**Background**

Pilots new to drone racing want a machine that flies out of the box. We are a specialist maker selling through dealers, who also stock spares and repair crashed machines at the counter. We need a 210 mm FPV racing quadcopter (motor to motor across the diagonal) with a forward camera, a headlamp and its own seven-channel handset.

We have a general machine shop, an assembly line and a test bench. Regular suppliers cover castings, mouldings, sheet work, composites, springs, electronics and finishing.

**Goals**

- 5,000 sets a year, at a factory cost of about $160 a set.
- 6.5 N of thrust from each rotor, on a 14.8 V pack.
- At least 7 minutes of hover.
- Ready to fly, 1,160 g for the set: aircraft 520 g with its pack, handset 640 g with its cells.
- Camera adjustable by hand from level to at least 30° up; headlamp adjustable through at least 30°.
- Handset no wider than 200 mm, carried by hand or on a neck strap, running 8 hours on cells sold everywhere.
- A dealer can change a motor or propeller with hand tools.

**Constraints**

- With propellers on, the aircraft fits a case 320 mm square and 160 mm high inside.
- It takes a hard landing of 29 N on one leg and a knock of 57 N on the nose.
- Dry outdoor use up to 40 °C.
- Flight pack: 72 × 35 × 31 mm, 146 g, XT60 plug.
- Motors fit the M3 cross, 16 and 19 mm apart; propellers fit a 5 mm shaft.
- Video antenna: SMA, 1/4-36. Setup lead: micro USB, plug up to 10.6 × 8.5 mm.

**Design reasoning**

Heights are from the ground, in millimetres.

**Thrust and propellers**

1. **Load cases.** I estimate 633 g for the aircraft with its pack. Hover needs 0.633 × 9.81 / 4 = 1.55 N a rotor, and full thrust is 26 N, 4.2 times the weight. The arms are sized by the 29 N landing, not by the 6.5 N thrust.

2. **127 mm propellers.** A 210 diagonal puts the motors 148.5 apart, so the tips clear each other by 21.5. Blades of 152 would overlap. Blades of 102 have 65% of the disc area and need 25% more power for the same thrust. The discs come within 10.8 of the middle plane, so nose and tail are narrow pillars, about 2 clear of the tips.

3. **Direct-drive outrunners.** 6.5 N from this disc takes 94 W of ideal air power. At an assumed 60% blade efficiency and 27,000 rpm that is 0.055 N m. A 2,500 rpm/V motor gives 9.55 / 2,500 × 15 A = 0.057 N m, and 0.076 at 20 A. Thrust pulls the shaft's clip and shim against the lower 683 bearing, which bears on a shoulder in the base. Base and cap are 6061 aluminium, the flux ring is mild steel, and the shaft is hardened 420 stainless. Clockwise rotors have left-hand nuts, so blade drag tightens every nut.

**A frame that survives a landing**

4. **One main plate with four arms.** Separate arms would be cheaper to replace. But bolts 20 apart with 0.2 of play let a motor 60 away wander 0.6, and every arm adds a joint. The price is that a bent arm means a new plate.

5. **7075-T6 aluminium, 3 thick.** Carbon laminate would save about 70 g over the five plates, but it costs several times as much, and the cost aim decides. Glass laminate has about a third of the stiffness. At a rear arm's root, 27.8 wide, a landing gives 29 × 66 / 41.7 mm³ = 46 MPa against about 500. A 1.5 lower plate backs the middle.

6. **Pack on top.** The skids hold the frame about 21 off the ground; a 31 pack underneath would need legs at least 10 longer. It lies on foam on a 1.5 deck, carried by four posts and tabbed into two side panels. The deck is 35 wide, as the pack is, so the strap passes in the 2 mm gap beside it.

**Seeing ahead and taking the knock**

7. **Tilt by clamping.** A pin and a thumb screw a side hold the camera bracket between the nose frame's cheeks. The pin is the pivot and doesn't clamp; the thumb screw runs in a curved slot that ends the tilt at 0 and 35°. Plain screws would need a screwdriver; the thumb screws' 10 mm heads stand outside the guard, and a quarter turn frees the camera. Finger and thumb give about 0.05 N m, which clamps with 0.05 / (0.2 × 0.0025) = 100 N a side. At an assumed friction of 0.2, 5 from the pivot, the two sides hold 2 × 100 × 0.2 × 5 = 200 N mm, against some 2 N mm from the camera's weight. The lamp is clamped by one screw a side and swings from 17° down to 18° up.

8. **Separate guard.** A 1.5 polycarbonate shell takes the knock and passes it to the nose frame through chin and crown. The frame is glass-filled nylon for stiffness; the skids are plain nylon, which bends further before it breaks.

**Current, heat and leads**

9. **Speed controllers on the arms.** Stacked under the deck they would lie in still air; on the arms they lie in the propellers' wash. Each slides into a socket under the power board, so only three short leads run to its motor. The plates conduct, so the controllers are sleeved and stand 3 off the arms.

10. **Pack leads.** Two 14 AWG leads run to the XT60. Its socket hangs on a pigtail through a window in the deck, so both halves can be drawn up and gripped. The flight controller stands on the power board, and a notch in the body cover passes the USB plug.

11. **Antennas within the case.** Upright whips would reach 63 + 109.5 = 172.5, over the 160 limit. Leaning out at 43.5° above level, they end at 139. The mushroom antenna's stalk lies back over the tail. With propellers on, the plan is 276 square, so the arms need not fold.

**The handset**

12. **Bought controls in two shells.** Gimbals, toggles, knob and display are catalogue parts; tooling our own at 5,000 a year would work against the cost aim. The sticks stand 98.6 apart in a case 174 wide.

13. **Eight AA cells.** They give 12 V and are sold everywhere: about 2 Ah / 0.17 A = 11.8 hours, less as the voltage falls. A wire handle and an M4 strap eye carry the handset.

**Making**

- Plates: routed from sheet, tumbled, anodised. Main plate, lower plate and deck take a 2.5 cutter, so their inside corners are 1.5 or more; the side panels, with 1.7 slots and 0.9 corners, need a 1.5 cutter.
- Posts, brass spacers, flux rings and nuts: turned. Motor bases, caps and the strap eye are also milled; shafts are hardened and ground.
- Propellers, nose frame, body cover and tail mount: moulded in PA6-GF30. Propeller bores are reamed afterwards.
- Skids, camera bracket and whip holders: PA6; the bracket is then tapped M2.5. Guard, lamp housing and both lenses: PC. Handset shells, door, keys, power slider and mast: ABS. Walls have draft, mostly 0.6 to 1°, and edges where the tool halves shut on each other have 3°.
- Handle: bent 304 wire with tapped ends and a moulded-on TPE grip.
- Battery pad and display window: cut from sheet.
- Boards: FR4, assembled outside.
- Bought: stators, magnets, bearings, camera, radio modules, antennas, pack, connectors, current shunt, pins and screws.

**Assembly and service**

1. Screw the posts to the main and lower plates.
2. Slide on the finished board stack and put in the rear frame screws.
3. Build each motor, balance its bell, and solder the motor to its controller. Slide the controller into its socket, then screw on motor and skid.
4. Fit the nose with lamp and camera, then body cover, tail and deck.
5. Add side panels with whips, guard, video antenna, pack and strap; propellers last.
6. Load the front shell, close the rear shell on it with eight screws, and fit cells and door.

A propeller comes off with one nut. A motor comes off together with its controller: four M3 and two M2 screws are undone from below, and the controller slides out of its socket.

**Check against the brief**

- 210 diagonal: met.
- Ready to fly: open. Pack and cells are in the set, but no charger for the pack; the buyer has to say who supplies it.
- 6.5 N a rotor: to be tested. Four rotors at 15 A draw 60 A; the pack gives 1.3 Ah × 40 = 52 A continuously and 104 A for 10 s, so full thrust is for bursts. Beyond that the pack could catch fire, so the flight controller enforces it: after 10 s it allows at most 52 A in all, measured by a 0.25 mΩ shunt under the power board. At 52 A the shunt gives 52 × 0.25 = 13 mV and 0.7 W of heat.
- 7 minutes of hover: to be tested. At an estimated 9 A and 85% of the charge, 7.4 minutes.
- Mass: missed. The set is estimated at 1,272 g: aircraft 633 against 520, handset about 639 against 640. The metal plates are the largest single cause. Carbon plates would leave 633 − 70 = 563 g: will the buyer pay for them and accept the last 43 g?
- Camera and lamp tilt: met, 35° each against 30°. The camera is set by hand with its two thumb screws; the lamp's screws need a screwdriver.
- Landing, 29 N: arms met at 46 MPa, and at most 3 × 46 = 138 at the edge of a screw hole, against about 500; skids to be tested.
- Nose knock, 57 N: to be tested.
- Case: met, 276 × 276 × 139 in 320 × 320 × 160.
- Handset width: met, 174 against 200. Seven channels: met by four stick axes with the toggles and knob. Carrying: met, 6.3 N on a 4 mm steel handle or an M4 eye. 8 hours: to be tested.
- 40 °C: not met yet. The controllers' transistors are estimated at 103 °C at 15 A and 141 °C at 20 A, against a limit of 150. But a climb on a fresh pack starts at 96 A, or 24 A a rotor: by the same trend that would reach about 180 °C if it lasted, and it exceeds the motors' 20 A and the boards' 80 A. The flight controller must hold the total to 80 A from the start, which it doesn't do yet.
- Pack, motor, propeller, SMA and USB fits: met. The 35 pack lies between panels 39 apart, the motor holes are 16 and 19 apart, the propeller bore is 5.03, the SMA thread is 1/4-36, and the USB notch is at least 11.4 × 9.9.
- Hand-tool service: met. Dealers stock motor and controller soldered together, as one dearer spare that unscrews and unplugs; changing the motor alone also needs a soldering iron.
- Cost: not costed. Aluminium plates, catalogue controls and clamped tilts serve it; suppliers' prices have to be added up against $160 before release. 5,000 sets a year: not shown; the line's time for a set has to be worked out.

Weak spots, all still open:

- The arms' first vibration is estimated at 160 to 190 Hz, which is 9,600 to 11,400 rpm and not far below hover speed. Bells are balanced at the factory; the gyro filter is still to be tuned in flight. If that isn't enough, the main plate must be thicker.
- The path from pack to motors has no fuse, as is usual on racing machines, since a blown one would drop the aircraft. A short in a crash could start a fire, so the manual must tell the pilot to unplug the pack first of all, and to keep away if it smokes. A slow fuse that bears 80 A for 10 s but clears a short has to be worked out, and the buyer asked about it.
- The camera's thumb screws stand 5 mm out from the cheeks, and a crash may break them; the guard needs a lug ahead of each head, which isn't in the model yet.
- The blade tips' 2 mm gap to nose and tail needs checking under load; if it closes, the pillars must be slimmer.

The model that follows doesn't have the carbon plates, whose thickness and price are still to be worked out. Its release waits for the buyer's word on them.

design.py (build123d, millimetres) builds the pieces and their assembly, and ends with product, the parts list, where each made piece names the folder of its shop programs. Its other words: bodies: what moves as one, the first standing still; joins: how the copies of a body hold; joints: a tree, each at 0 in the pose drawn; stops: copies that meet at the end of a range; followers: pushed along until they touch; cables: drawn only; order: each copy with the way it comes from, and how far; show: about six seconds of the product at work; yearly: how many are made in a year; spec: the ratings, loads, sizes and flows of such a product; drives: what moves each axis; balances: it walks, flies, swims or balances. Part 1 of 4:

FILE: design.py
"""210 mm FPV racing quadcopter with its seven-channel handset. The nose points to -y; the aircraft's left side is +x."""
from math import atan2, cos, degrees, radians, sin, tan

from build123d import *


# ---------------------------------------------------------------- sizes: general
DRAFT, SHUT_OFF = 0.6, 3  # on moulded walls, and on edges at which the mould's halves shut on each other
COVE = 1  # the inside radius where two moulded walls meet
PILOT, CLEAR_2, CLEAR_3 = 1.7, 2.4, 3.2  # holes for 2.2 tapping screws and for M3
BOSS = 4.4  # across the boss of a 2.2 tapping screw
PCB_T, THIN_PCB_T = 1.6, 1.0

# ---------------------------------------------------------------- sizes: frame
DIAGONAL = 210
HALF = DIAGONAL / 2 * cos(radians(45))
PLATE_Z, PLATE_T, SHEET_T = 22.5, 3, 1.5
TOP, UNDER = PLATE_Z + PLATE_T, PLATE_Z - SHEET_T
TIP_R, TIP_RELIEF = 14.3, 8
PANEL_X = 19.5  # inner face of a side panel
DECK_Z = 58
DECK_TOP = DECK_Z + SHEET_T
TAB_W, TABS_Y = 4, (-18, 18.5)
POSTS, POST_D, POST_THREAD = [(10, -37), (13, 36)], 5, 6
SPACERS, SPACER_D, SPACER_H = [(12, -70), (26.5, 22)], 5, 6
FLOOR_WINDOWS, FLOOR_WINDOW = (-54, -17, 1, 19), (16, 11)
MAIN_OUTLINE = [(9, -78.5, 4), (17, -75.5, 10), (HALF, -74), (HALF, -60.5), (22.5, -44, 9), (22.5, 9, 12), (31, 19, 6), (83, 63.5), (62, 80), (19, 45, 6), (11.5, 47, 3), (11.5, 60, 3)]
LOWER_OUTLINE = [(8, -78.5, 4), (17, -74, 4), (17, -46, 10), (22.5, -36, 10), (22.5, 9, 12), (31, 19, 4), (31, 26, 4), (16, 42, 5)]
DECK_OUTLINE = [(17.5, -44, 3), *[p for y in TABS_Y for p in ((17.5, y - TAB_W / 2, 1.5), (PANEL_X + SHEET_T, y - TAB_W / 2), (PANEL_X + SHEET_T, y + TAB_W / 2), (17.5, y + TAB_W / 2, 1.5))], (17.5, 40, 3), (19.3, 43, 3), (19.3, 53, 2)]
PANEL_OUTLINE = [(-50, 61, 2), (-26, 57.5, 3), (-10, 41, 3), (27.5, 41, 2), (31.5, 49, 8), (38, 59, 5), (52.5, 61.5, 2), (53, 66, 3), (61, 74, 3), (61, 82, 3), (55, 84, 5), (-44, 76.5, 1.5), (-44, 89, 2), (-50, 89, 2)]
PANEL_WINDOWS = [[(-36, 64.5, 0.9), (-13.5, 63.5, 2), (-3, 48.5, 2), (15, 48.5, 2), (11, 63, 4), (7, 73.5, 2), (-36, 67.5, 0.9)], [(22, 78, 1.2), (25.5, 71, 1.5), (47, 74.5, 1.2), (45, 79, 1.2)]]
NOSE_SCREWS, COVER_SCREWS, TAIL_SCREW = [(-47, 71), (-47, 83)], [(-4, 44.5), (17, 44.5)], (55.8, 75.5)  # y, z in the side panel
STRUT_HOLE = (-15.5, 53.5)

# ---------------------------------------------------------------- sizes: motor and propeller, z from the top of the arm
MOTOR_D, BASE_D, BASE_T = 28, 27, 3
MOTOR_HOLES = (16, 19)
NOTCH_W, NOTCH_R = 6, 6.5
BEARING, BEARING_SEAT = (3, 7, 3), 6.99  # 683: bore, outside, width; its press seat
TUBE_D, STEP_D, LAND_D = 9.5, 11.5, 6
STACK_D, STACK_Z, STACK_H, TEETH, POLES = 22, 5.2, 4, 12, 14
TUBE_TOP = STACK_Z + STACK_H
RING_ID, RING_Z, RING_TOP = 26.2, 3.8, 10.6
CAP_SPIGOT_Z, CAP_UNDER, CAP_RIM, CAP_CROWN, CAP_TOP, CAP_INNER_D = 9.6, 11, 11.8, 13.3, 14, 24
VENTS, VENT = 6, [(6.6, 2.3, 1.3), (11.2, 4.7, 1.3), (11.2, -4.7, 1.3), (6.6, -2.3, 1.3)]
SEAT_D, SEAT_FIT, FLANGE_D, FLANGE_Z, SHOULDER_D, SHAFT_END = 5.5, 0.04, 7, 10.2, 4, -2.4
CLIP_GROOVE, CLIP_T, GROOVE_W = 2.3, 0.6, 0.7  # DIN 6799 2.3
SHIM = (3.05, 4.2, 0.3)  # bore, outside, thickness: it bears on the inner ring alone, and keeps the clip off the outer ring
GROOVE_TOP = -SHIM[2]
PROP_BORE, PROP_SEAT_D, HUB_D, HUB_H, CAP_BOSS_D, PROP_R = 5, 4.95, 11.5, 7, 10, 63.5
HUB_CORED, HUB_REAMED, HUB_MOUTH = 4.3, PROP_BORE + 0.03, 6.2  # reaming and countersinking take away the scar of the hub's ring gate
NUT_Z, NUT_D, NUT_H, NUT_THREAD, NUT_DRILLED, TOMMY_D, TOMMY_Z = CAP_TOP + HUB_H, 10, 9, 6.3, 7.6, 1.5, 6.8
SHAFT_TOP, THREAD_Z = NUT_Z + 5.7, NUT_Z - 2
# radius, width, pitch angle, thickness, height
BLADE = [(3, 9, 14, 3.8, 4.2), (6.5, 8.3, 20, 3.1, 4.55), (14, 10.6, 27, 2.05, 5.05), (26, 13.1, 25, 1.6, 5.4), (40, 12.9, 20.5, 1.5, 5.85), (53, 12.3, 17.5, 1.4, 6.25), (61, 11.7, 15.5, 1.35, 6.45), (64, 11.4, 15, 1.3, 6.5)]
AEROFOIL = [(0, 0), (0.005, 1.1), (0.3, 1.3), (0.85, 1.05), (1, 0)]  # control points, in shares of chord and thickness; full toward the tail so that the mould fills
TRAILING_EDGE, CAMBER = 0.3, 0.05
ROTORS = {"front left": (1, -1, "CW", -53), "front right": (-1, -1, "CCW", 36), "rear right": (-1, 1, "CW", 38), "rear left": (1, 1, "CCW", -45)}  # x side, y side, hand, blade angle
MOTOR_KV, MOTOR_AMPS, PEAK_AMPS, VOLTS = 2500, 15, 20, 14.8

SKID_R, SKID_WALL, SKID_FLOOR, SKID_TOP, GUARD_ARC, CLAW_W = 16.1, 1.55, 2, 37, 82, (9.5, 7)
SKID_Z = PLATE_Z - SKID_FLOOR
CLAW = [(15.4, SKID_Z), (14, 9.5, 22), (7.6, 0, 0.8), (4.4, 0, 0.8), (3.1, 15, 0.8)]
CLAW_WINDOW = [(13.2, SKID_Z), (12, 10.8, 16), (7, 4.2, 1.2), (5.9, 8, 6), (4.8, 17, 1.5)]

# ---------------------------------------------------------------- sizes: nose
BACK_Y, NOSE_WALL, BEAM_Z, BEAM_TOP, ROOF_Z = -44.5, 1.9, 51, 59, 98.3
PILLAR_Y, PILLAR_X, POCKET_X, POCKET_TOP, FOOT_T = -80, 9, 7.15, 52.2, 1.5
PILLAR_HEEL, PILLAR_TOE = (PILLAR_Y, 14.5), (-85.6, 13.6)
# The channel under the beam, the foot and the way for the camera's lead narrow toward the nose by 3 degrees or more
CHANNEL = [(PILLAR_X, PILLAR_Y), (16.7, -61.5), (PANEL_X - NOSE_WALL, BACK_Y)]
NOSE_FOOT, NOSE_FOOT_END = [(PILLAR_X, PILLAR_Y), (15.3, -73.5, 2), (17, BACK_Y)], -66.5
CAMERA_WAY, CAMERA_WAY_END, BEAM_POCKET_END = [(4, BEAM_TOP - 3.5), (4, BEAM_TOP + 2.3)], -56, -90.5
CAMERA_AT, CAMERA_TILT, CASE_W, CASE_Z, CASE_WALL, LENS_D = (-67, 77.5), 35, 24, (-7.5, 4), 1.5, 14
CAMERA_SCREWS = [(8.6, 8.6), (-8.6, -8.6)]
LOCK_R = 5.2  # from the pivot to the thumb screw that runs in the curved slot
PIVOT_PIN, THUMB_D, THUMB_L, THUMB_COLLAR, THUMB_HEAD = (2, 6), 2.5, 6, (5, 1), (10, 4)  # pin: diameter, length; collar and head: diameter, height
CHEEK_IN = PANEL_X - NOSE_WALL + (BACK_Y - NOSE_WALL - CAMERA_AT[0]) * tan(radians(DRAFT))
CHEEK_OUT = PANEL_X - (BACK_Y - CAMERA_AT[0]) * tan(radians(DRAFT))
LAMP_AT, LAMP_LEAN, LAMP_TILT = (-94, 47.8), 17, 35
LAMP_W, LAMP_Y, LAMP_Z, LAMP_WALL, LAMP_WINDOW, LAMP_SCREW_Y = 14, (-37.6, 2.6), (-3.6, 3.4), 1.4, (8.2, 31.4), -0.5
LAMP_MID, LAMP_LEAD_Y, LAMP_WAY_Z = -19.4, -5.5, 45
PLUG_WAY = (5, 9, 1)  # passes a JST GH plug, 3.8 x 7.6
LAMP_PAD, LAMP_TAIL_X, LAMP_TAIL_Z, LAMP_LEDGE_Z = 3.8, (4.3, 6.9), -9, 43.2  # the tails meet the pocket's roof and two ledges at the ends of the tilt
PILLAR_IN = POCKET_X + (PILLAR_Y - NOSE_WALL - LAMP_AT[0]) * tan(radians(DRAFT))
PILLAR_OUT = PILLAR_X - (PILLAR_Y - LAMP_AT[0]) * tan(radians(DRAFT))
GUARD_WALL, GUARD_PULL, GUARD_SLOT = 1.5, 25, (18, 11.5, 59.5)  # slot: width, and its ends across the pull
# crown y, z; rim x, y, z; how much of an oval the arch is
GUARD_ROWS = [(-98.4, 51.3, 9.8, -93.5, 51.3, 0.85), (-98.5, 57.5, 11, -88.5, 57.5, 0.8), (-98.1, 63.5, 13.6, -79.5, 61, 0.85), (-97.3, 71, 17, -71.5, 63.5, 0.93),
              (-95.8, 79.5, 19, -69.8, 72, 0.97), (-92.7, 88.5, 19.5, -69.2, 81, 0.97), (-86, 96.3, 18.9, -66.7, 88.8, 0.97), (-75, 101, 16.6, -60.5, 94, 0.95),
              (-61, 102.9, 13.8, -53, 96.7, 0.85), (-48, 103.2, 10.8, -45.3, 98.4, 0.6), (-37.5, 102.4, 8, -37.5 - 2.8 * tan(radians(GUARD_PULL)), 99.6, 0.4)]
CHIN_Z, CHIN_Y, CROWN_Y, CROWN_Z, SPOT_D = 55.2, (-98.2, -96.8), -47.6, (101.5, 102.9), 4.6  # the guard's two screws, and the flats on which they bear

# ---------------------------------------------------------------- sizes: body, tail and antennas
COVER_X, COVER_TOP, COVER_WALL, LEDGE_X, LUG_TOP, COVER_Y = 22.5, 41, 1.5, 18.6, 47.2, (-39, 26)
COVER_PLAN = [(15.5, COVER_Y[0] - 4), (COVER_X, -30, 9), (COVER_X, COVER_Y[1] + 5)]
COVER_SIDE = [(COVER_Y[0], TOP), (COVER_Y[0] + 1, 34, 4), (-31.5, COVER_TOP + 0.5), (COVER_Y[1] - 0.4, COVER_TOP + 0.5), (COVER_Y[1], 35.5), (17.8, 35.2), (17.2, TOP)]
COVER_BOSSES, BRIDGE_W, BRIDGE_Z = [(18.8, -29), (18.8, 14)], 2.4, LUG_TOP - 3.2
TAIL_Y, TAIL_HEAD_Y, TAIL_X, TAIL_TOP, TAIL_WALL, TAIL_FEET_Y = (46, 58), 53.5, 10.8, 79, 1.6, (49.5, 55)
SMA_Y, SMA_D, SMA_FLATS, SMA_HEX, SMA_THREAD = 63, 6.35, 8, 2, 8  # SMA bulkhead, 1/4-36
TAIL_SHAPE, TAIL_SLOPE = [(TAIL_X, TOP - 1), (TAIL_X, 56), (PANEL_X + 0.1, 65), (PANEL_X + 0.1, TAIL_TOP + 0.3)], [(TAIL_Y[0], 44), (TAIL_HEAD_Y, 54)]
HOOD_X, HOOD_Z, HOOD_END = 9.5, 69, SMA_Y + 8
HOOD_SIDE = [(TAIL_HEAD_Y, HOOD_Z - 0.5), (HOOD_END, HOOD_Z - 0.5 + (HOOD_END - TAIL_HEAD_Y) * tan(radians(SHUT_OFF))), (HOOD_END, TAIL_TOP + 1), (TAIL_HEAD_Y, TAIL_TOP + 1)]  # its open underside rises toward the tail
SMA_FLANGE, SMA_GRIP, SMA_SEAT, SMA_PLUG_DEPTH = (13, 1.2), TAIL_WALL + 0.1, 3.8, 4.2  # the nut's flange; the roof that it clamps; where the antenna's plug ends
LIGHT_Z, LIGHT_W, LIGHT_SCREWS, LIGHT_LENS = 36, 19, [(5.6, 5.5), (-5.6, 5.5)], (18, 8, 3.2, -4.6)  # lens: width, height, depth, middle
LIGHT_LEAD_Y, LIGHT_BOSS = 4.5, 6.3
WHIP_Y, WHIP_Z, WHIP_RISE, WHIP_D, WHIP_REACH, SOCKET = 28, 63, 43.5, 2.5, 109.5, (12, 24)
WHIP_COLLARS = [(13, 19.5), (22.5, SOCKET[1])]
HOLDER_SCREWS, HOLDER_DRILLED, WHIP_BORES = (-4.5, -10.5), 5.5, (WHIP_D + 0.3, 1.9)
MUSHROOM_D, MUSHROOM_AT = 34.5, (99, 95)

# ---------------------------------------------------------------- sizes: boards and battery
POWER_Z = TOP + SPACER_H
POWER_TOP = POWER_Z + PCB_T
POWER_OUTLINE = [(15.8, -74, 2), (15.8, -43, 1), (14.8, -41, 1), (14.8, -26.2, 1), (18.8, -26.2, 1), (18.8, 11.2, 1), (15.8, 11.2, 1), (15.8, 18, 1.5), (30.3, 18, 3), (30.3, 26, 3), (22.5, 35, 3), (22.5, 45, 2)]
FC_Y, FC_W, FC_PITCH, FC_LIFT, FC_T, FC_FOOT_D = -7.5, 36, 30.5, 4, 1.6, 5.6
FC_Z = POWER_TOP + FC_LIFT
FC_HOLES = [(i * FC_PITCH / 2, j * FC_PITCH / 2) for i in (1, -1) for j in (1, -1)]
HEADER_Y = FC_Y - FC_PITCH / 2
BATTERY_PADS, LIGHT_PLUG_AT = [(-0.5, 30.5), (-8.5, 30)], (-12, 42.2)  # plus, minus
SHUNT, SHUNT_AT = (10, 5.2, 1.2), (0, 37)  # under the power board, behind the plus pad
RX_SOCKET = (0, 6.5)
OSD_Y, OSD_HEADER_Y, OSD_LIFT, OSD_SIZE = -65, -56, 4, (17, 28, 1.2)
OSD_Z, OSD_FEET = POWER_TOP + OSD_LIFT, [(0, -71), (0, -63.5)]  # its two screws stand between its four sockets
PLUG_AT = (12.8, -47)
ESC_SIZE, ESC_LIFT, ESC_FEET, SLEEVE_X, STANDOFF_D = (36, 17, 1.2), 3, (4, -10), (-17.8, 14.2), 3.6
ESC_PAD_X, ESC_PAD_Y = 15.7, 5.4  # phases at one end, the plug at the other
FEED_W, FEED_PITCH, FEED_PIN, FEED_MOUTH, FEED_PADS_X, FEED_LOW, FEED_DRILL = 11, 3.5, (2, 4), -21, -28, -1.5, 1.7  # plug and socket of a speed controller, in its frame
ESC_PLACES = {-1: (38.5, -62.5, -12), 1: (43.3, 48.3, 41)}  # front and rear on the left side: x, y, heading
VTX_Y, VTX_SIZE, RX_Y, RX_SIZE = -21.5, (31, 23, 9), 21, (28, 17, 6)
PAD, PAD_T, PAD_Y, PACK, PACK_Y = (33, 68, 4), 4, -9, (35, 72, 31), -8
PAD_HOLES, PAD_HOLE_D = [(side * POSTS[0][0], POSTS[0][1] - PAD_Y) for side in (1, -1)], 6.5
PACK_Z = DECK_TOP + PAD_T
STRAP_Y, STRAP_W, STRAP_T = 2, 20, 1.2
XT60, XT60_PINS, XT60_H, XT60_BOOT = (15.6, 8.1), 3.6, (13, 8), (5, 6)  # XT60: socket and plug heights, and the sleeve over each solder cup
XT60_X, XT60_LEAN = 2.5, 27  # the mated pair stands on the deck and leans on the head of the tail mount
XT60_Y = TAIL_HEAD_Y - sum(XT60_H) * sin(radians(XT60_LEAN))
DECK_WINDOW = (19, 13.5, 2, 0, 36.25)  # passes the socket on its pigtail, and the whips' coax

# ---------------------------------------------------------------- sizes: handset, x across, y up, z toward the pilot
HANDSET_AT, HANDSET_YAW = (-236, 44), 39
SHELL_WALL, SHELL_DRAFT, FACE_Z, PLATE_FACE_Z, SPINE_Z, PANEL_Z, TOWER_Z, REAR_Z, HUMP_Z = 2, 1, 15, 17, 18.5, 18, 21.5, -22, -36
FOOT_X, FOOT, GATE_RELIEF = 62.5, (10, 4), (2.8, 0.6)  # each shell is gated on the joint face of one foot, where the other is relieved for the scar
SHOULDER = [(80, 140), (68, 144.5)]
SHELL_OUTLINE = [(86, 3, 19), (86, 118, 40), (84, 134, 12), (*SHOULDER[0], 5), (*SHOULDER[1], 14), (20, 150.5, 60)]
FACEPLATE = [(81, 53.5, 3), (81, 124.5, 3)]
BEZEL = [(74, 6.5, 12), (77.5, 49, 11), (30, 53.5, 100)]
KEY_PANEL = [(67, 9, 7), (69.5, 45, 9), (30, 48.5, 100)]
TOWER, TOWER_FACE = [(6, 116.5, 12), (18, 120, 12), (28.5, 129, 3.5), (25, 160, 3.5)], [(5, 118.5, 9), (15.5, 122, 4), (17.5, 129, 3), (17, 158, 3)]
ARROW = [(13, 52.5), (24.5, 67.5), (-24.5, 67.5), (-13, 52.5)]
TOGGLE_PANEL = [(31, 126.5, 1), (79.5, 126.5, 1), (78.5, 135, 6), (67, 140.5, 10), (33, 144.5, 1)]
GIMBAL_AT, WELL_R, RING_R, GIMBAL_Z, GIMBAL_FLANGE, GIMBAL_HOLES, STICK_SWING, THROTTLE = (49.3, 93), 22.3, 27.5, 4, (7, 9), (17, 21), 30, 6
FACE_SCREWS = [(75.5, 118), (75.5, 66)]
REAR_SCREWS = [(75, 19, REAR_Z, FACE_Z), (14, 150, REAR_Z - 2, TOWER_Z - 1)]  # x, y, and the outer faces that each pair of bosses stands on
TOGGLES, KNOB_AT, TOP_TOGGLE_Z, BUSH_D = [(-65, 133.5), (65, 133.5), (52, 133.5)], (-50, 135), -8.5, 6
TOGGLE_PIVOT, TOGGLE_THROW, KNOB_R, KNOB_SCREW_Z = 4, 24, 5, 3
TRIMS, TRIM, TRIM_PITCH, TRIM_RECESS = [(18, 93, 90), (49.3, 59.5, 0)], (12, 4.4), 9, (25, 6.6, 0.4)
AXLE_D, FULCRUM_T, ROCK, KEY_WALL, KEY_TOP = 2, 1.5, 2.8, 1.2, PANEL_Z + 2  # a rocker's axle, leg and swing
PALM_RIBS, RING_NICKS, SCREW_RECESS = (79.5, range(15, 38, 2)), (-10, -5, 0, 5, 10), (7.6, 0.8)
SIDE_GRIP, SIDE_GRIP_Z, SIDE_GRIP_RIBS = (174, 96, 2.5, 0, 70), -18.5, range(64, 110, 4)
POWER_SWITCH_Y, EYE_Y, EYE_D, EYE_FOOT, EYE_POST_D, EYE_H, EYE_T, EYE_HOLE = 76, 107, 14, 2.5, 9, 11, 2.5, 4.5
EYE_STUD, EYE_THREAD = (4, 8), 6  # M4
EYE_HOLE_Z = EYE_H - EYE_POST_D / 2
WINDOW, WINDOW_Y = (62, 36.5, 1), 28.5
DISPLAY_ROWS = (16, -15)  # its two pin headers
BIG_KEY = [(48, 17.5, 1.5), (58.5, 18.5, 5), (60, 31, 9), (51.5, 39.5, 3), (42.5, 32.5, 1.5), (46.5, 26, 10)]
SMALL_KEY = [(33.5, 23, 1.5), (37, 19, 3), (46.2, 18, 1), (44, 26, 10), (40.5, 32, 1)]
ROCKER_SWITCHES, KEY_SWITCH, ROCKER_AXLE_X = [(52.5, 32), (52.5, 23)], (40.5, 23.5), (44.3, 61.2)
ROCKER_X, ROCKER_Y = (sum(at[k] for at in ROCKER_SWITCHES) / 2 for k in (0, 1))
HANDSET_PCB_Z, SWITCH_H, SWITCH_BODY, SWITCH_TRAVEL, STEM_D = 3, 5, (6, 3.5), 0.25, 3.4
SLIDER_Z, SLIDER_TRAVEL, SLIDE_SWITCH_H, LEVER_W = PLATE_FACE_Z - SHELL_WALL - 0.2, 4, 6, 2
HANDSET_PCB_TOP = HANDSET_PCB_Z + PCB_T
PLUNGER_Z = HANDSET_PCB_TOP + SWITCH_H + 0.02
HANDSET_PCB = [(66, 11, 3), (66, 65.5, 2), (23.5, 65.5, 2), (23.5, 143, 3)]
HANDSET_PCB_HOLES = [(61, 42.5), (40, 14.6), (13, 67), (10, 113)]
STICK_SOCKET, CELL_SOCKET, RADIO_AT = (17, 79), (0, 55), (0, 129)
PANEL_SOCKET_X, PANEL_SOCKET_Y = 18, {"shoulder": 120, "inner": 128.5, "outer": 137}  # one socket for each toggle and for the knob
HOLDER, BAY, BAY_Y, BAY_FLOOR_Z, HUMP = (111.8, 31.5, 30), (113, 33), 34, -3, (134, 60, 9, 0, 38.5)
BAY_WELL = (24, 9.5)  # room for a finger behind the cell holder, and for its plug and lead
HOOK_Z, LATCH_W, LATCH_T, LATCH_GAP, LATCH_DEPTH, BARB = -23.5, 10, 1.3, 2, 13, 0.8
LATCH_X = BAY[0] / 2 + LATCH_GAP + LATCH_T + 0.1  # the edge that the door's latch catches under
DOOR_X, HOOK_REACH, LATCH_CATCH = BAY[0] / 2 - 0.15, HOOK_Z - HUMP_Z + 0.15, SHELL_WALL + 0.15  # the door's end, and the heights of its two barbs
CELL = (14.3, 50.3)  # AA
HANDLE_X, HANDLE_Y, HANDLE_LEAN, HANDLE_D, HANDLE_BEND = 40, 162, 33, 4, 6
HANDLE_FOOT_Y, HANDLE_KNEE_Z, HANDLE_END, HANDLE_THREAD, HANDLE_DRILLED = 133, -32, -11, (2.5, 7), (2.05, 8.5)
HANDLE_LEG = (HANDLE_Y - HANDLE_FOOT_Y) / cos(radians(HANDLE_LEAN))
HANDLE_Z = HANDLE_KNEE_Z - HANDLE_LEG * sin(radians(HANDLE_LEAN))
GRIP = [(HANDLE_X + 4, 4.6, 6), (HANDLE_X + 4, -8.5, 2.8), (HANDLE_X - 4, -8.5, 2.8), (HANDLE_X - 7, -4.4, 3)]
CONE_Y, NECK_FLATS, MAST_COLLAR, MAST_WAIST, MAST_TOP, MAST_BORE, KNUCKLE_Y, AERIAL_TOP = (160, 168), 9.2, 164, 186, 223, 6.6, 230, 307
MAST_FOOT, MAST_RIB_Y, MAST_PINCH = 148, 150, 0.04

UP = (Align.CENTER, Align.CENTER, Align.MIN)


# ---------------------------------------------------------------- sketch helpers
def both(half):
    """An outline from its right half."""
    return [*half, *[(-x, *rest) for x, *rest in reversed(half) if x]]


def pairs(places):
    """Each place on the left and on the right side."""
    return [(side * x, *rest) for x, *rest in places for side in (1, -1)]


def flipped(corners):
    return [(-x, *rest) for x, *rest in reversed(corners)]


def oblong(w, h, r=0, x=0, y=0):
    return [(x + i * w / 2, y + j * h / 2, r) for i, j in ((1, -1), (1, 1), (-1, 1), (-1, -1))]


def groove(r, z):
    """The corners of a fine groove in a profile that rises at radius r."""
    return [(r, z - 0.35), (r - 0.3, z), (r, z + 0.35)]


def legs(corners):
    """For each corner (x, y, radius): its point, the unit vectors that come in and go out, and its radius."""
    points = [Vector(*c[:2]) for c in corners]
    return [(p, (p - points[k - 1]).normalized(), (points[(k + 1) % len(points)] - p).normalized(), (*corners[k], 0)[2]) for k, p in enumerate(points)]


def grown(corners, by):
    """The outline moved outward, with its corner radii."""
    hand = 1 if sum(a.cross(b).Z for _, a, b, _ in legs(corners)) > 0 else -1
    moved = []
    for p, a, b, r in legs(corners):
        q = p + Vector(a.Y + b.Y, -a.X - b.X) * (hand * by / (1 + a.dot(b)))
        moved.append((q.X, q.Y, r and max(r + (by if a.cross(b).Z * hand > 0 else -by), 0.2)))
    return moved


def outline(corners, plane=Plane.XY):
    """A face of straight lines with rounded corners."""
    spans = []
    for p, a, b, r in legs(corners):
        turn = radians(a.get_angle(b))
        back = r * tan(turn / 2)
        spans.append((p - a * back, p + (b - a).normalized() * (r / cos(turn / 2) - r) if back > 1e-6 else None, p + b * back))
    edges = []
    for k, (start, middle, end) in enumerate(spans):
        if middle is not None:
            edges.append(Edge.make_three_point_arc(start, middle, end))
        edges.append(Edge.make_line(end, spans[(k + 1) % len(spans)][0]))
    return Face(Wire(edges)).transform_shape(plane.reverse_transform)


def prism(corners, start, end, draft=0, plane=Plane.XY, mode=Mode.ADD):
    """Extrudes an outline from start to end along the plane's normal; it narrows toward the end by the draft."""
    first = outline(corners, plane.offset(start))
    if not draft:
        return extrude(first, amount=end - start, dir=plane.z_dir, mode=mode)
    return loft([first, outline(grown(corners, -abs(end - start) * tan(radians(draft))), plane.offset(end))], ruled=True, mode=mode)


def cut_all(outlines, start, end):
    """Cuts several outlines at once."""
    return extrude([outline(corners, Plane.XY.offset(start)) for corners in outlines], amount=end - start, dir=(0, 0, 1), mode=Mode.SUBTRACT)


def mound(corners, start, end, edge, draft=SHELL_DRAFT):
    """A drafted body whose far edge is rounded."""
    with BuildPart() as body:
        prism(corners, start, end, draft)
        fillet(body.edges().group_by(Axis.Z)[-1 if end > start else 0], edge)
    return body.part


def turned(profile, plane=Plane.XZ, mode=Mode.ADD):
    """Revolves a profile of (radius, height) about the plane's upright axis."""
    return revolve(outline(profile, plane), Axis(plane.origin, plane.y_dir), mode=mode)


def rod(d, start, end, places=((0, 0),), plane=Plane.XY, draft=0, mode=Mode.ADD):
    """Round pins along the plane's normal; they narrow toward the end by the draft."""
    length, way = abs(end - start), plane.z_dir * (1 if end > start else -1)
    seats = [Plane(plane.from_local_coords((x, y, start)), z_dir=way) for x, y in places]
    return add([Solid.make_cone(d / 2, d / 2 - length * tan(radians(draft)), length, s) if draft else Solid.make_cylinder(d / 2, length, s) for s in seats], mode=mode)


def bore(d, start, end, places=((0, 0),), plane=Plane.XY, draft=0):
    return rod(d, start, end, places, plane, draft, Mode.SUBTRACT)


FRONT = Plane.XZ  # sketches of x and z; its normal points to the nose
SIDE = Plane.YZ  # sketches of y and z; its normal points to the left side


def heading(sx, sy):
    return degrees(atan2(sy, sx))


def motor_place(sx, sy, z=0):
    """A motor's frame, with x pointing outward along the diagonal."""
    return Location((sx * HALF, sy * HALF, TOP + z), (0, 0, heading(sx, sy)))


def esc_place(sx, sy):
    x, y, angle = ESC_PLACES[sy]
    return Location((sx * x, y, TOP + ESC_LIFT), (0, 0, angle if sx > 0 else 180 - angle))


def spot(place, *point):
    """Where a point of a placed piece lies."""
    return tuple((place * Pos(*point)).position)


CORNERS = [rotor[:2] for rotor in ROTORS.values()]
RADIAL_HOLES, CROSS_HOLES = pairs([(MOTOR_HOLES[0] / 2, 0)]), [(0, side * MOTOR_HOLES[1] / 2) for side in (1, -1)]
USB_NOTCH = oblong(7, 12.5, 0, COVER_WALL - COVER_X - 2.8, FC_Y)  # passes a micro USB plug of the largest size, 10.6 x 8.5
USB_NOTCH_Z = FC_Z - 6
TRIM_PLACES = [Location((x, y, 0), (0, 0, angle)) for x, y, angle in pairs(TRIMS)]
FEED_HOLES = [[spot(esc_place(*c), FEED_PADS_X, row * FEED_PITCH)[:2] for row in (1, -1, 0)] for c in CORNERS]  # plus, minus, signal
ESC_HOLES = [spot(esc_place(*c), x, 0)[:2] for c in CORNERS for x in ESC_FEET]


# ---------------------------------------------------------------- frame plates
def floor_holes(thickness):
    """What the main and the lower plate share."""
    bore(CLEAR_3, 0, thickness, pairs(POSTS + SPACERS))
    bore(CLEAR_2, 0, thickness, pairs(COVER_BOSSES))
    cut_all([oblong(*FLOOR_WINDOW, 3, y=y) for y in FLOOR_WINDOWS], 0, thickness)


def make_main_plate():
    tips = [Vector(sx * HALF, sy * HALF) for sx, sy in CORNERS]
    with BuildPart() as plate:
        with BuildSketch() as shape:
            add(outline(both(MAIN_OUTLINE)))
            with Locations(tips):
                Circle(TIP_R)
            fillet([v for v in shape.edges().filter_by(GeomType.LINE).vertices() if any(abs((Vector(v) - t).length - TIP_R) < 0.01 for t in tips)], 4)
        extrude(amount=PLATE_T)
        bore(TIP_RELIEF, 0, PLATE_T, [(t.X, t.Y) for t in tips])
        bore(CLEAR_3, 0, PLATE_T, [spot(motor_place(*c), *hole)[:2] for c in CORNERS for hole in RADIAL_HOLES + CROSS_HOLES])
        bore(CLEAR_2, 0, PLATE_T, ESC_HOLES + [(0, y) for y in TAIL_FEET_Y])
        floor_holes(PLATE_T)
    return plate.part


def make_lower_plate():
    with BuildPart() as plate:
        prism(both(LOWER_OUTLINE), 0, SHEET_T)
        floor_holes(SHEET_T)
    return plate.part


def make_deck():
    with BuildPart() as deck:
        prism(both(DECK_OUTLINE), 0, SHEET_T)
        bore(CLEAR_3, 0, SHEET_T, pairs(POSTS))
        prism(oblong(*DECK_WINDOW), 0, SHEET_T, mode=Mode.SUBTRACT)
    return deck.part


def make_side_panel():
    """Drawn flat: its x is the aircraft's y, its y the height."""
    with BuildPart() as panel:
        prism(PANEL_OUTLINE, 0, SHEET_T)
        cut_all(PANEL_WINDOWS, 0, SHEET_T)
        with BuildSketch():
            with Locations([(y, DECK_Z + SHEET_T / 2) for y in TABS_Y]):
                SlotOverall(TAB_W + 1.9, SHEET_T + 0.2)
        extrude(amount=SHEET_T, mode=Mode.SUBTRACT)
        bore(CLEAR_2, 0, SHEET_T, [*NOSE_SCREWS, *COVER_SCREWS, TAIL_SCREW, STRUT_HOLE, *[(WHIP_Y, WHIP_Z + z) for z in HOLDER_SCREWS]])
        bore(CLEAR_3, 0, SHEET_T, [(WHIP_Y, WHIP_Z - 0.2)])  # for the whip's coax
    return panel.part


def make_post():
    r, length = POST_D / 2, DECK_Z - TOP
    with BuildPart() as post:
        turned([(0, 0), (r - 0.3, 0), (r, 0.3), (r, length - 0.3), (r - 0.3, length), (0, length)])
        for end, way in ((0, 1), (length, -1)):
            bore(3, end, end + way * POST_THREAD)
            bore(2.5, end, end + way * (POST_THREAD + 1.5))
    return post.part


def make_brass_spacer():
    r = SPACER_D / 2
    with BuildPart() as spacer:
        turned([(CLEAR_3 / 2, 0), (r, 0), (r, SPACER_H - 0.2), (r - 0.2, SPACER_H), (CLEAR_3 / 2, SPACER_H)])
    return spacer.part


def make_battery_pad():
    """It reaches round the front deck screws, and holds the pack off their heads."""
    with BuildPart() as pad:
        prism(oblong(*PAD), 0, PAD_T)
        bore(PAD_HOLE_D, 0, PAD_T, PAD_HOLES)
    return pad.part


# ---------------------------------------------------------------- motor
def make_motor_base():
    seat, depth = BEARING_SEAT / 2, BEARING[2]
    with BuildPart() as base:
        turned([(seat + 0.3, 0), (BASE_D / 2 - 0.3, 0), (BASE_D / 2, 0.3), (BASE_D / 2, BASE_T - 0.4), (BASE_D / 2 - 0.4, BASE_T), (STEP_D / 2, BASE_T), (STEP_D / 2, STACK_Z), (TUBE_D / 2, STACK_Z),
                (TUBE_D / 2, TUBE_TOP - 0.3), (TUBE_D / 2 - 0.3, TUBE_TOP), (seat + 0.3, TUBE_TOP), (seat, TUBE_TOP - 0.3), (seat, TUBE_TOP - depth), (LAND_D / 2, TUBE_TOP - depth), (LAND_D / 2, depth), (seat, depth), (seat, 0.3)])
        with BuildSketch():  # four notches for cooling air and the leads
            with PolarLocations(NOTCH_R + BASE_D / 4, 4, 45):
                SlotOverall(BASE_D / 2, NOTCH_W)
        extrude(amount=BASE_T, mode=Mode.SUBTRACT)
        bore(3, 0, BASE_T, RADIAL_HOLES + CROSS_HOLES)
    return base.part


def make_motor_cap():
    r, spigot, seat = MOTOR_D / 2, RING_ID / 2 - 0.02, SEAT_D / 2
    with BuildPart() as cap:
        turned([(seat, CAP_UNDER + 0.3), (seat + 0.3, CAP_UNDER), (CAP_INNER_D / 2, CAP_UNDER), (CAP_INNER_D / 2, CAP_SPIGOT_Z), (spigot - 0.3, CAP_SPIGOT_Z), (spigot, CAP_SPIGOT_Z + 0.3), (spigot, RING_TOP), (r, RING_TOP),
                (r, CAP_RIM - 0.4), (r - 0.6, CAP_RIM + 0.2), (CAP_BOSS_D / 2 + 0.7, CAP_CROWN), (CAP_BOSS_D / 2, CAP_TOP), (seat, CAP_TOP)])
        with BuildSketch():
            with PolarLocations(0, VENTS):
                add(outline(VENT))
        extrude(amount=CAP_TOP, mode=Mode.SUBTRACT)
    return cap.part


def make_flux_ring():
    with BuildPart() as ring:
        rod(MOTOR_D, RING_Z, RING_TOP)
        bore(RING_ID, RING_Z, RING_TOP)
    return ring.part


def make_shaft():
    """Quenched and tempered. The ground journal takes two 683 bearings, a shim and an E-clip; the top is M5, left-handed on the clockwise rotors."""
    journal, seat, prop, root = BEARING[0] / 2, (SEAT_D + SEAT_FIT) / 2, PROP_SEAT_D / 2, CLIP_GROOVE / 2
    with BuildPart() as shaft:
        turned([(0, SHAFT_END), (journal - 0.3, SHAFT_END), (journal, SHAFT_END + 0.3), (journal, GROOVE_TOP - GROOVE_W), (root, GROOVE_TOP - GROOVE_W), (root, GROOVE_TOP), (journal, GROOVE_TOP), (journal, TUBE_TOP), (SHOULDER_D / 2, TUBE_TOP),
                (SHOULDER_D / 2, FLANGE_Z), (FLANGE_D / 2, FLANGE_Z), (FLANGE_D / 2, CAP_UNDER), (seat, CAP_UNDER), (seat, CAP_TOP - 0.5), (prop, CAP_TOP - 0.1), (prop, THREAD_Z), (2.5, THREAD_Z),
                (2.5, SHAFT_TOP - 0.5), (2, SHAFT_TOP), (0, SHAFT_TOP)])
    return shaft.part


def make_prop_nut():
    r = NUT_D / 2
    with BuildPart() as nut:
        with BuildSketch(Plane.XZ):
            with BuildLine():
                Polyline((0, NUT_H), (0, 0), (r, 0), (r, NUT_H - r))
                RadiusArc((r, NUT_H - r), (0, NUT_H), -r)
            make_face()
        revolve()
        bore(5, 0, NUT_THREAD)
        bore(4.2, 0, NUT_DRILLED)
        bore(TOMMY_D, -r, r, [(0, TOMMY_Z)], SIDE)
    return nut.part


def make_stator_core():
    with BuildPart() as core:
        with BuildSketch(Plane.XY.offset(STACK_Z)):
            Circle(STACK_D / 2)
            Circle(STACK_D / 2 - 0.8, mode=Mode.SUBTRACT)
            with PolarLocations(STACK_D / 2, TEETH, 180 / TEETH):
                Rectangle(3, 1.3, mode=Mode.SUBTRACT)
            with PolarLocations(8.2, TEETH):
                Rectangle(4.6, 1.5)
            Circle(6.2)
            Circle(TUBE_D / 2 + 0.02, mode=Mode.SUBTRACT)
        extrude(amount=STACK_H)
    return core.part


def make_winding():
    with BuildPart() as coil:
        prism(oblong(3.2, STACK_H + 2.6, 1.3, y=STACK_Z + STACK_H / 2), 6.4, 9.9, plane=SIDE)
        prism(oblong(1.5, STACK_H, y=STACK_Z + STACK_H / 2), 6.4, 9.9, plane=SIDE, mode=Mode.SUBTRACT)
    with BuildPart() as winding:
        rod(14.6, STACK_Z - 1.1, STACK_Z - 0.5)  # the wires that link the coils
        bore(13.2, 0, STACK_Z)
        with PolarLocations(0, TEETH):
            add(coil.part)
    return winding.part


def make_magnets():
    outside = RING_ID - 0.04
    with BuildPart() as magnets:
        with BuildSketch(Plane.XY.offset(CAP_SPIGOT_Z)):
            Circle(outside / 2)
            Circle(STACK_D / 2 + 0.3, mode=Mode.SUBTRACT)
            with PolarLocations(outside / 2 - 1.8, POLES):
                Rectangle(3, 1, mode=Mode.SUBTRACT)
        extrude(amount=-STACK_H - 1)
    return magnets.part


def make_ring(inside, outside, height):
    with BuildPart() as ring:
        rod(outside, 0, height)
        bore(inside, 0, height)
    return ring.part


def make_clip():
    with BuildPart() as clip:
        rod(6, 0, CLIP_T)
        bore(CLIP_GROOVE, 0, CLIP_T)
        prism([(0, 0.9), (3.2, 1.1), (3.2, -1.1), (0, -0.9)], 0, CLIP_T, mode=Mode.SUBTRACT)
    return clip.part


def blade_section(radius, width, angle, thickness, height, hand):
    """A cambered aerofoil with a round nose, which is its high edge, and a thin trailing edge."""
    def skin(side):
        rise = lambda s: (0.5 - s) * width * tan(radians(angle)) + 4 * CAMBER * width * s * (1 - s)
        half = lambda s, share: ((thickness - TRAILING_EDGE / 2) * share + TRAILING_EDGE * s) / 2 / cos(radians(angle))
        return Edge.make_bezier(*[Vector(radius, hand * (0.5 - s) * width, height + rise(s) + side * half(s, share)) for s, share in AEROFOIL])
    upper, lower = skin(1), skin(-1)
    return Face(Wire([upper, Edge.make_line(upper @ 1, lower @ 1), lower]))


def propeller_moulding(hand):
    """hand: 1 turns anticlockwise seen from above, -1 clockwise."""
    with BuildPart() as blade:
        loft([blade_section(*row, hand) for row in BLADE])
        rod(2 * PROP_R, 0, 2 * HUB_H, mode=Mode.INTERSECT)
    with BuildPart() as propeller:
        rod(HUB_D, 0, HUB_H, draft=DRAFT)
        with PolarLocations(0, 2):
            add(blade.part)
        bore(HUB_CORED, HUB_H, 0, draft=DRAFT)
    return propeller.part


def make_propeller(hand):
    moulding = propeller_moulding(hand)
    with BuildPart() as propeller:
        add(moulding)
        bore(HUB_REAMED, 0, HUB_H)
        bore(HUB_MOUTH, 0, 1, draft=45)
    return propeller.part


def make_propeller_cw():
    return make_propeller(-1)


def make_propeller_ccw():
    return make_propeller(1)


def make_skid():
    """A floor under the arm's tip, a guard round the outer half of the motor, and a sprung claw below."""
    lean = (SKID_TOP - PLATE_Z) * tan(radians(1))
    end = (2 * SKID_R * cos(radians(GUARD_ARC)), 2 * SKID_R * sin(radians(GUARD_ARC)))
    with BuildPart() as guard:
        turned([(SKID_R - SKID_WALL, PLATE_Z), (SKID_R, PLATE_Z), (SKID_R - lean, SKID_TOP, 0.4), (SKID_R - SKID_WALL + lean, SKID_TOP)])
        prism([(0, 0), end, (40, 30), (40, -30), (end[0], -end[1])], PLATE_Z, SKID_TOP, 2, mode=Mode.INTERSECT)
    with BuildPart() as skid:
        prism(both(CLAW), -CLAW_W[0], CLAW_W[0], plane=FRONT)
        prism(both([(CLAW_W[1] / 2, 0), (CLAW_W[0] / 2, SKID_Z)]), -SKID_R, SKID_R, plane=SIDE, mode=Mode.INTERSECT)
        for side in (1, -1):
            prism(both(CLAW_WINDOW), side * CLAW_W[0] / 2, 0, 1, FRONT, Mode.SUBTRACT)
        turned([(0, SKID_Z), (SKID_R + 0.05, SKID_Z), (SKID_R, PLATE_Z), (0, PLATE_Z)])
        add(guard.part)
        bore(CLEAR_3, SKID_Z, PLATE_Z, CROSS_HOLES)
        bore(6.2, SKID_Z - 0.5, PLATE_Z, RADIAL_HOLES + [(0, 0)])  # room for two screw heads and the shaft's end
    return skid.part


# ---------------------------------------------------------------- nose
def guard_section(crown_y, crown_z, rim_x, rim_y, rim_z, full):
    """An arch of the guard's wall, from rim to rim over the crown."""
    rim, rise = Vector(0, rim_y, rim_z), Vector(0, crown_y - rim_y, crown_z - rim_z)
    def arch(inset):
        across = [-1, -0.93, -0.78, -0.55, -0.28, 0, 0.28, 0.55, 0.78, 0.93, 1]
        oval = lambda t: (1 - abs(full * t) ** 2.2) ** 0.5
        height = lambda t: (oval(t) - oval(1)) / (1 - oval(1))
        side = inset * (1 + (rim_x / rise.length) ** 2 / 14)
        return [rim + Vector(t * (rim_x - side), 0, 0) + rise.normalized() * ((rise.length - inset) * height(t)) for t in across]
    outer, inner = arch(0), arch(GUARD_WALL)[::-1]
    spline = lambda points: Edge.make_spline(points, parameters=list(range(len(points))))
    return Face(Wire([spline(outer), Edge.make_line(outer[-1], inner[0]), spline(inner), Edge.make_line(inner[-1], outer[0])]))


GUARD_VIEW = Plane((0, 0, 0), x_dir=(1, 0, 0), z_dir=(0, -cos(radians(GUARD_PULL)), sin(radians(GUARD_PULL))))


def guard_shell():
    with BuildPart() as shell:
        loft([guard_section(*row) for row in GUARD_ROWS])
    return shell.part


def guard_slot():
    width, low, high = GUARD_SLOT
    with BuildPart() as slot:
        with BuildSketch(GUARD_VIEW):
            with Locations((0, (low + high) / 2)):
                SlotOverall(high - low, width, rotation=90)
        extrude(amount=140)
    return slot.part


def guard_moulding():
    with BuildPart() as guard:
        add(guard_shell())
        add(guard_slot(), mode=Mode.SUBTRACT)
        bore(10, -25, 25, [CAMERA_AT], SIDE)
        rod(SPOT_D, -CHIN_Y[0], 1 - CHIN_Y[0], [(0, CHIN_Z)], FRONT, -40, Mode.SUBTRACT)
        rod(SPOT_D, CROWN_Z[1], CROWN_Z[1] + 1, [(0, CROWN_Y)], Plane.XY, -70, Mode.SUBTRACT)
    return guard.part


def make_guard():
    moulding = guard_moulding()
    with BuildPart() as guard:
        add(moulding)
        bore(CLEAR_2, 94, 100, [(0, CHIN_Z)], FRONT)
        bore(CLEAR_2, 99, 105, [(0, CROWN_Y)])
    return guard.part


def cheek_openings():
    """The pivot hole, the curved slot that ends the tilt and the slanted slot above."""
    y, z = CAMERA_AT
    with BuildSketch() as openings:
        with Locations((y, z)):
            Circle(PIVOT_PIN[0] / 2 + 0.1)
        SlotArc(Edge.make_circle(LOCK_R, Plane((y, z, 0)), -CAMERA_TILT + 0.6, -0.6), THUMB_D + 0.2)
        with Locations((y + 9, z + 9.7)):
            SlotOverall(9, 1.8, rotation=12)
    return openings.sketch

def coved_room(corners, floor, mouth, along=True):
    """A room that opens toward the nose. Its corners are rounded at the floor, and along its walls too."""
    with BuildPart() as room:
        prism(corners, floor, mouth, -DRAFT, FRONT)
        _, walls, bottom = room.edges().group_by(Axis.Y)
        fillet(bottom + walls if along else bottom, COVE)
    return room.part


def make_nose_frame():
    """Camera box, beam, lamp pillar and foot in one moulding."""
    back, pillar, wall, slope = -BACK_Y, -PILLAR_Y, NOSE_WALL, tan(radians(DRAFT))
    y, z = CAMERA_AT
    box = both([(PANEL_X, BEAM_Z), (PANEL_X, 90), (8, ROOF_Z)])
    def band(at, x, low, high, r=0):
        return outline(both([(x, low), (x, high, r)]), FRONT.offset(at))
    with BuildPart() as nose:
        prism(box, back, 72, DRAFT, FRONT)
        add(coved_room(both([(PANEL_X - wall, BEAM_TOP), (PANEL_X - wall, 89), (7.4, ROOF_Z - wall)]), back + wall, 73), mode=Mode.SUBTRACT)
        prism([(-62, 45), (-62, BEAM_TOP - 0.5), (-67.5, 63), (-67.5, z - 4.4), (y - 4.4, z - 3, 2), (y - 4.4, z + 3, 2), (-67, z + 4.4), (-64.5, 88.5), (-57, 92), (-51, 102), (-80, 102), (-80, 45)], -25, 25, plane=SIDE, mode=Mode.SUBTRACT)
        loft([band(62, PANEL_X - (62 - back) * slope, BEAM_Z + (62 - back) * slope, BEAM_TOP - (62 - back - wall) * slope), band(87, PILLAR_X - 0.3, BEAM_Z + 0.5, BEAM_TOP - 0.5)], ruled=True)
        prism(both([(7, BEAM_Z + 0.6), (7, BEAM_TOP - 0.6)]), 87, 92.3, DRAFT, FRONT)
        with BuildPart():
            prism(both([(PILLAR_X, 10), (PILLAR_X, BEAM_Z + 1.5)]), pillar, 99, DRAFT, FRONT)
            prism([PILLAR_HEEL, (PILLAR_Y, BEAM_Z + 1.5), (-87, BEAM_Z + 1.3), (-96.8, 50.2), PILLAR_TOE], -10, 10, plane=SIDE, mode=Mode.INTERSECT)
        with BuildPart():
            prism(both([(PILLAR_X, 10), (PILLAR_X, UNDER)]), pillar, 75, DRAFT, FRONT)
            prism([PILLAR_HEEL, (PILLAR_Y, UNDER - 0.5), (-75.5, UNDER - 0.5), (-75.5, 16)], -10, 10, plane=SIDE, mode=Mode.INTERSECT)
        add(coved_room(both([(POCKET_X, 5), (POCKET_X, POCKET_TOP)]), pillar + wall, 100, along=False), mode=Mode.SUBTRACT)
        for end in (100, 75):
            prism(both([(POCKET_X - wall * slope, 5), (POCKET_X - wall * slope, 30)]), pillar, end, -DRAFT, FRONT, Mode.SUBTRACT)
        with BuildPart():
            prism(both([(17, UNDER - FOOT_T - 0.07), (17, UNDER)]), pillar, -NOSE_FOOT_END, DRAFT, FRONT)
            prism(both(NOSE_FOOT), 0, TOP, mode=Mode.INTERSECT)
        loft([band(-at, x, BEAM_Z - 1, BEAM_TOP - wall - drop, COVE) for (x, at), drop in zip(CHANNEL, (0.4, 0.2, 0))], ruled=True, mode=Mode.SUBTRACT)
        prism(both([(5.6, POCKET_TOP + 1.4), (5.6, BEAM_TOP - wall - 0.4)]), pillar, -BEAM_POCKET_END, DRAFT, FRONT, Mode.SUBTRACT)
        for side in (1, -1):  # ledges that end the lamp's tilt
            ledge = lambda at, x, low, high: outline([(side * x, low), (side * (POCKET_X + 0.5), low), (side * (POCKET_X + 0.5), high), (side * x, high)], FRONT.offset(at))
            loft([ledge(pillar + 1, LAMP_TAIL_X[0] - 0.1, LAMP_LEDGE_Z - 8, LAMP_LEDGE_Z + 0.1), ledge(87, LAMP_TAIL_X[0], LAMP_LEDGE_Z - 1.4, LAMP_LEDGE_Z)], ruled=True)
        # bosses for the guard and the side panels
        rod(BOSS, 92, -CHIN_Y[1], [(0, CHIN_Z)], FRONT, DRAFT)
        prism(both([(BOSS / 2, 95.5), (BOSS / 2, CROWN_Z[0])]), back, -CROWN_Y + 2.6, DRAFT, FRONT)
        for x, height in pairs([(15.7, z) for _, z in NOSE_SCREWS]):
            prism(oblong(5.4, BOSS, 0, x, height), back + 0.5, -NOSE_SCREWS[0][0] + 2.3, DRAFT, FRONT)
        bore(PILOT, 90, 98, [(0, CHIN_Z)], FRONT)
        bore(PILOT, 95, 102, [(0, CROWN_Y)])
        for side in (1, -1):
            bore(PILOT, side * 12, side * 20, NOSE_SCREWS, SIDE)
        extrude(SIDE * cheek_openings(), amount=25, both=True, mode=Mode.SUBTRACT)
        bore(CLEAR_2, -10, 10, [LAMP_AT], SIDE)
        bore(CLEAR_3, 0, UNDER, pairs(SPACERS[:1]))
        prism(oblong(*PLUG_WAY, y=LAMP_WAY_Z), pillar + 3, pillar - 1, -DRAFT, FRONT, Mode.SUBTRACT)  # for the lamp's lead with its plug
        prism(both(CAMERA_WAY), back, -CAMERA_WAY_END, SHUT_OFF, FRONT, Mode.SUBTRACT)  # for the camera's lead
    return nose.part


def make_camera_bracket():
    """Its z is the line of sight, its x the tilt axis."""
    rear, front = CASE_Z
    case = oblong(CASE_W, CASE_W, 4)
    with BuildPart() as bracket:
        prism(case, rear, front, DRAFT)
        prism(oblong(2 * CHEEK_IN + 0.1, BOSS), rear, BOSS / 2 + 0.2, DRAFT)
        prism(grown(case, -CASE_WALL), rear, front - CASE_WALL, DRAFT, mode=Mode.SUBTRACT)
        rod(BOSS, front - 1, rear, CAMERA_SCREWS, draft=DRAFT)
        bore(PILOT + 0.1, rear, front - CASE_WALL, CAMERA_SCREWS, draft=0.8)
        bore(LENS_D + 0.6, 0, front)
        for side in (1, -1):
            bore(PIVOT_PIN[0] - 0.04, side * 10, side * 20, plane=SIDE)
            bore(THUMB_D, side * 10, side * 20, [(0, -LOCK_R)], SIDE)
    return bracket.part


def make_pivot_pin():
    with BuildPart() as pin:
        rod(PIVOT_PIN[0], -PIVOT_PIN[1], 0)
    return pin.part


def make_thumb_screw():
    """Its collar bears on the cheek; its head stands outside the guard, and keeps the pivot pin in."""
    r, (collar, lift), (head, height) = THUMB_D / 2, THUMB_COLLAR, THUMB_HEAD
    top = lift + height
    with BuildPart() as screw:
        turned([(0, -THUMB_L), (r - 0.3, -THUMB_L), (r, 0.3 - THUMB_L), (r, 0), (collar / 2, 0), (collar / 2, lift),
                (head / 2 - 0.5, lift), (head / 2, lift + 0.5), (head / 2, top - 0.5), (head / 2 - 0.5, top), (0, top)])
        with BuildSketch(Plane.XY.offset(lift)):  # the knurl
            with PolarLocations(head / 2, 20, 9):
                Circle(0.4)
        extrude(amount=height, mode=Mode.SUBTRACT)
    return screw.part


def make_camera():
    rear = CASE_Z[0]
    with BuildPart() as camera:
        prism(oblong(CASE_W, CASE_W, 4), rear - PCB_T, rear)
        bore(CLEAR_2, rear - PCB_T, rear, CAMERA_SCREWS)
        prism(oblong(13, 13, 1.5), rear, 2)
        turned([(0, 2), (6, 2), (6, 18), (LENS_D / 2, 19), (LENS_D / 2, 26.4), (LENS_D / 2 - 0.6, 27), (5, 27), (4.4, 25.5), (0, 25.5)])  # M12 x 0.5 lens
        prism(oblong(8, 4, y=-6), rear - PCB_T - 3, rear - PCB_T)
    return camera.part


def make_camera_glass():
    with BuildPart() as glass:
        turned([(0, 25.5), (4.3, 25.5), (4.3, 25.9), (2.4, 26.7, 5), (0, 26.7)])
    return glass.part


def lamp_outline():
    low, high = LAMP_Y
    return both([(LAMP_W / 2, low, LAMP_W / 2 - 0.5), (LAMP_W / 2, high, 0.5)])


def lamp_slot(more):
    w, length = (size + 2 * more for size in LAMP_WINDOW)
    return oblong(w, length, w / 2 - 0.2, y=LAMP_MID)


def make_lamp_housing():
    """Its z is the beam, its x the tilt axis."""
    rear, front = LAMP_Z
    tail = LAMP_TAIL_X[1] - LAMP_TAIL_X[0]
    with BuildPart() as housing:
        prism(lamp_outline(), rear, front, DRAFT)
        prism(oblong(2 * PILLAR_IN - 0.1, LAMP_PAD), rear, 2, DRAFT)  # friction pads
        for x, _ in pairs([(sum(LAMP_TAIL_X) / 2, 0)]):
            loft([outline(oblong(tail, 4.9, 0, x, -0.25), Plane.XY.offset(rear)), outline(oblong(tail - 0.15, LAMP_PAD - 0.1, 0, x), Plane.XY.offset(LAMP_TAIL_Z))], ruled=True)
        prism(lamp_slot(1.3), rear, front - LAMP_WALL, DRAFT, mode=Mode.SUBTRACT)
        prism(lamp_slot(0), 0, front, mode=Mode.SUBTRACT)
        bore(PILOT, rear, front - 1, [(0, LAMP_SCREW_Y)])
        for side in (1, -1):
            bore(PILOT, side * 1.8, side * 10, plane=SIDE)
    return housing.part


def make_lamp_lens():
    seat = LAMP_Z[1] - LAMP_WALL
    with BuildPart() as lens:
        prism(lamp_slot(1), seat - 1, seat)
        prism(lamp_slot(-0.15), seat, LAMP_Z[1])
    return lens.part


def make_lamp_board():
    with BuildPart() as board:
        neck = LAMP_TAIL_X[0] - 0.3
        prism(both([(6.5, LAMP_Y[0] + 0.5, 6), (6.5, -3.2, 1), (neck, -3.2, 1), (neck, LAMP_Y[1], 1)]), 0, THIN_PCB_T)
        bore(CLEAR_2, 0, THIN_PCB_T, [(0, LAMP_SCREW_Y)])
    return board.part


# ---------------------------------------------------------------- body and tail
def make_body_cover():
    """Two walls beside the boards, tied by two bridges that carry the side panels."""
    plan = both(COVER_PLAN)
    with BuildPart() as cover:
        prism(plan, TOP, COVER_TOP, DRAFT)
        prism(grown(plan, -COVER_WALL), TOP, COVER_TOP - COVER_WALL, DRAFT, mode=Mode.SUBTRACT)
        prism(oblong(2 * LEDGE_X, 100), TOP + 12, COVER_TOP, mode=Mode.SUBTRACT)
        prism(COVER_SIDE, -25, 25, plane=SIDE, mode=Mode.INTERSECT)
        for x, y in pairs(COVER_BOSSES):
            prism(oblong(6, BOSS + 0.4, 0.8, x, y), COVER_TOP, TOP, 1)
        bore(PILOT + 0.1, TOP, TOP + 8, pairs(COVER_BOSSES), draft=1)
        prism(USB_NOTCH, COVER_TOP, USB_NOTCH_Z, SHUT_OFF, mode=Mode.SUBTRACT)
        for y, z in COVER_SCREWS:
            for x, _ in pairs([(PANEL_X - 3.2, y)]):
                prism(oblong(6.4, BOSS, 0, x, y), COVER_TOP, LUG_TOP, DRAFT)
            prism(oblong(2 * PANEL_X - 8, BRIDGE_W, 0, 0, y), BRIDGE_Z, LUG_TOP - 0.2)
            for side in (1, -1):
                bore(PILOT, side * 13.8, side * 20, [(y, z)], SIDE)
    return cover.part


def make_tail_mount():
    """A pillar that is open to the front, with a head between the side panels and a hood for the antenna socket."""
    front, rear = TAIL_Y
    shape = both(TAIL_SHAPE)
    with BuildPart() as tail:
        prism(shape, -front, -rear, DRAFT, FRONT)
        prism(grown(shape, -TAIL_WALL), -front, TAIL_WALL - rear, DRAFT, FRONT, Mode.SUBTRACT)
        with BuildPart():
            prism(both([(HOOD_X, HOOD_Z - 1), (HOOD_X, TAIL_TOP + 0.3)]), 1 - rear, -HOOD_END, DRAFT, FRONT)
            prism(HOOD_SIDE, -10, 10, plane=SIDE, mode=Mode.INTERSECT)
        prism(both([(HOOD_X - TAIL_WALL, HOOD_Z - 2), (HOOD_X - TAIL_WALL, TAIL_TOP - TAIL_WALL)]), 3 - rear, TAIL_WALL - HOOD_END, DRAFT, FRONT, Mode.SUBTRACT)
        prism(both([(TAIL_X - 0.5, TOP - 1), (TAIL_X - 0.5, TOP + TAIL_WALL)]), 1 - rear, -front, 1, FRONT)
        prism(both([(BOSS / 2, TOP - 1), (BOSS / 2, TOP + 7.5)]), 1 - rear, -front - 0.5, DRAFT, FRONT)
        for x, z in pairs([(15.9, TAIL_SCREW[1])]):
            prism(oblong(5.4, BOSS + 0.6, 0, x, z + 0.3), 1 - rear, -TAIL_HEAD_Y, DRAFT, FRONT)
        for x, z in pairs([(SMA_FLATS / 2 + 0.8, TAIL_TOP - TAIL_WALL - SMA_HEX / 2 + 0.2)]):  # two ribs keep the antenna socket's hexagon from turning
            prism(oblong(1.5, SMA_HEX + 0.8, 0, x, z), -SMA_Y - 7, -rear, DRAFT, FRONT)
        lights = [(x, LIGHT_Z + z) for x, z in LIGHT_SCREWS]
        rod(BOSS, 1 - rear, LIGHT_BOSS - rear, lights, FRONT, DRAFT)
        prism([(front, TOP), *TAIL_SLOPE, (TAIL_HEAD_Y, TAIL_TOP), (75, TAIL_TOP), (75, TOP)], -25, 25, plane=SIDE, mode=Mode.INTERSECT)
        bore(PILOT + 0.1, -rear, 7 - rear, lights, FRONT, 1)
        prism(oblong(*PLUG_WAY, y=LIGHT_Z + LIGHT_LEAD_Y), -rear, 3 - rear, -DRAFT, FRONT, Mode.SUBTRACT)  # for the rear light's lead with its plug
        bore(PILOT, TOP, TOP + 8, [(0, y) for y in TAIL_FEET_Y])
        bore(SMA_D + 0.15, 75, 80, [(0, SMA_Y)])
        for side in (1, -1):
            bore(PILOT, side * 12, side * 20, [TAIL_SCREW], SIDE)
    return tail.part
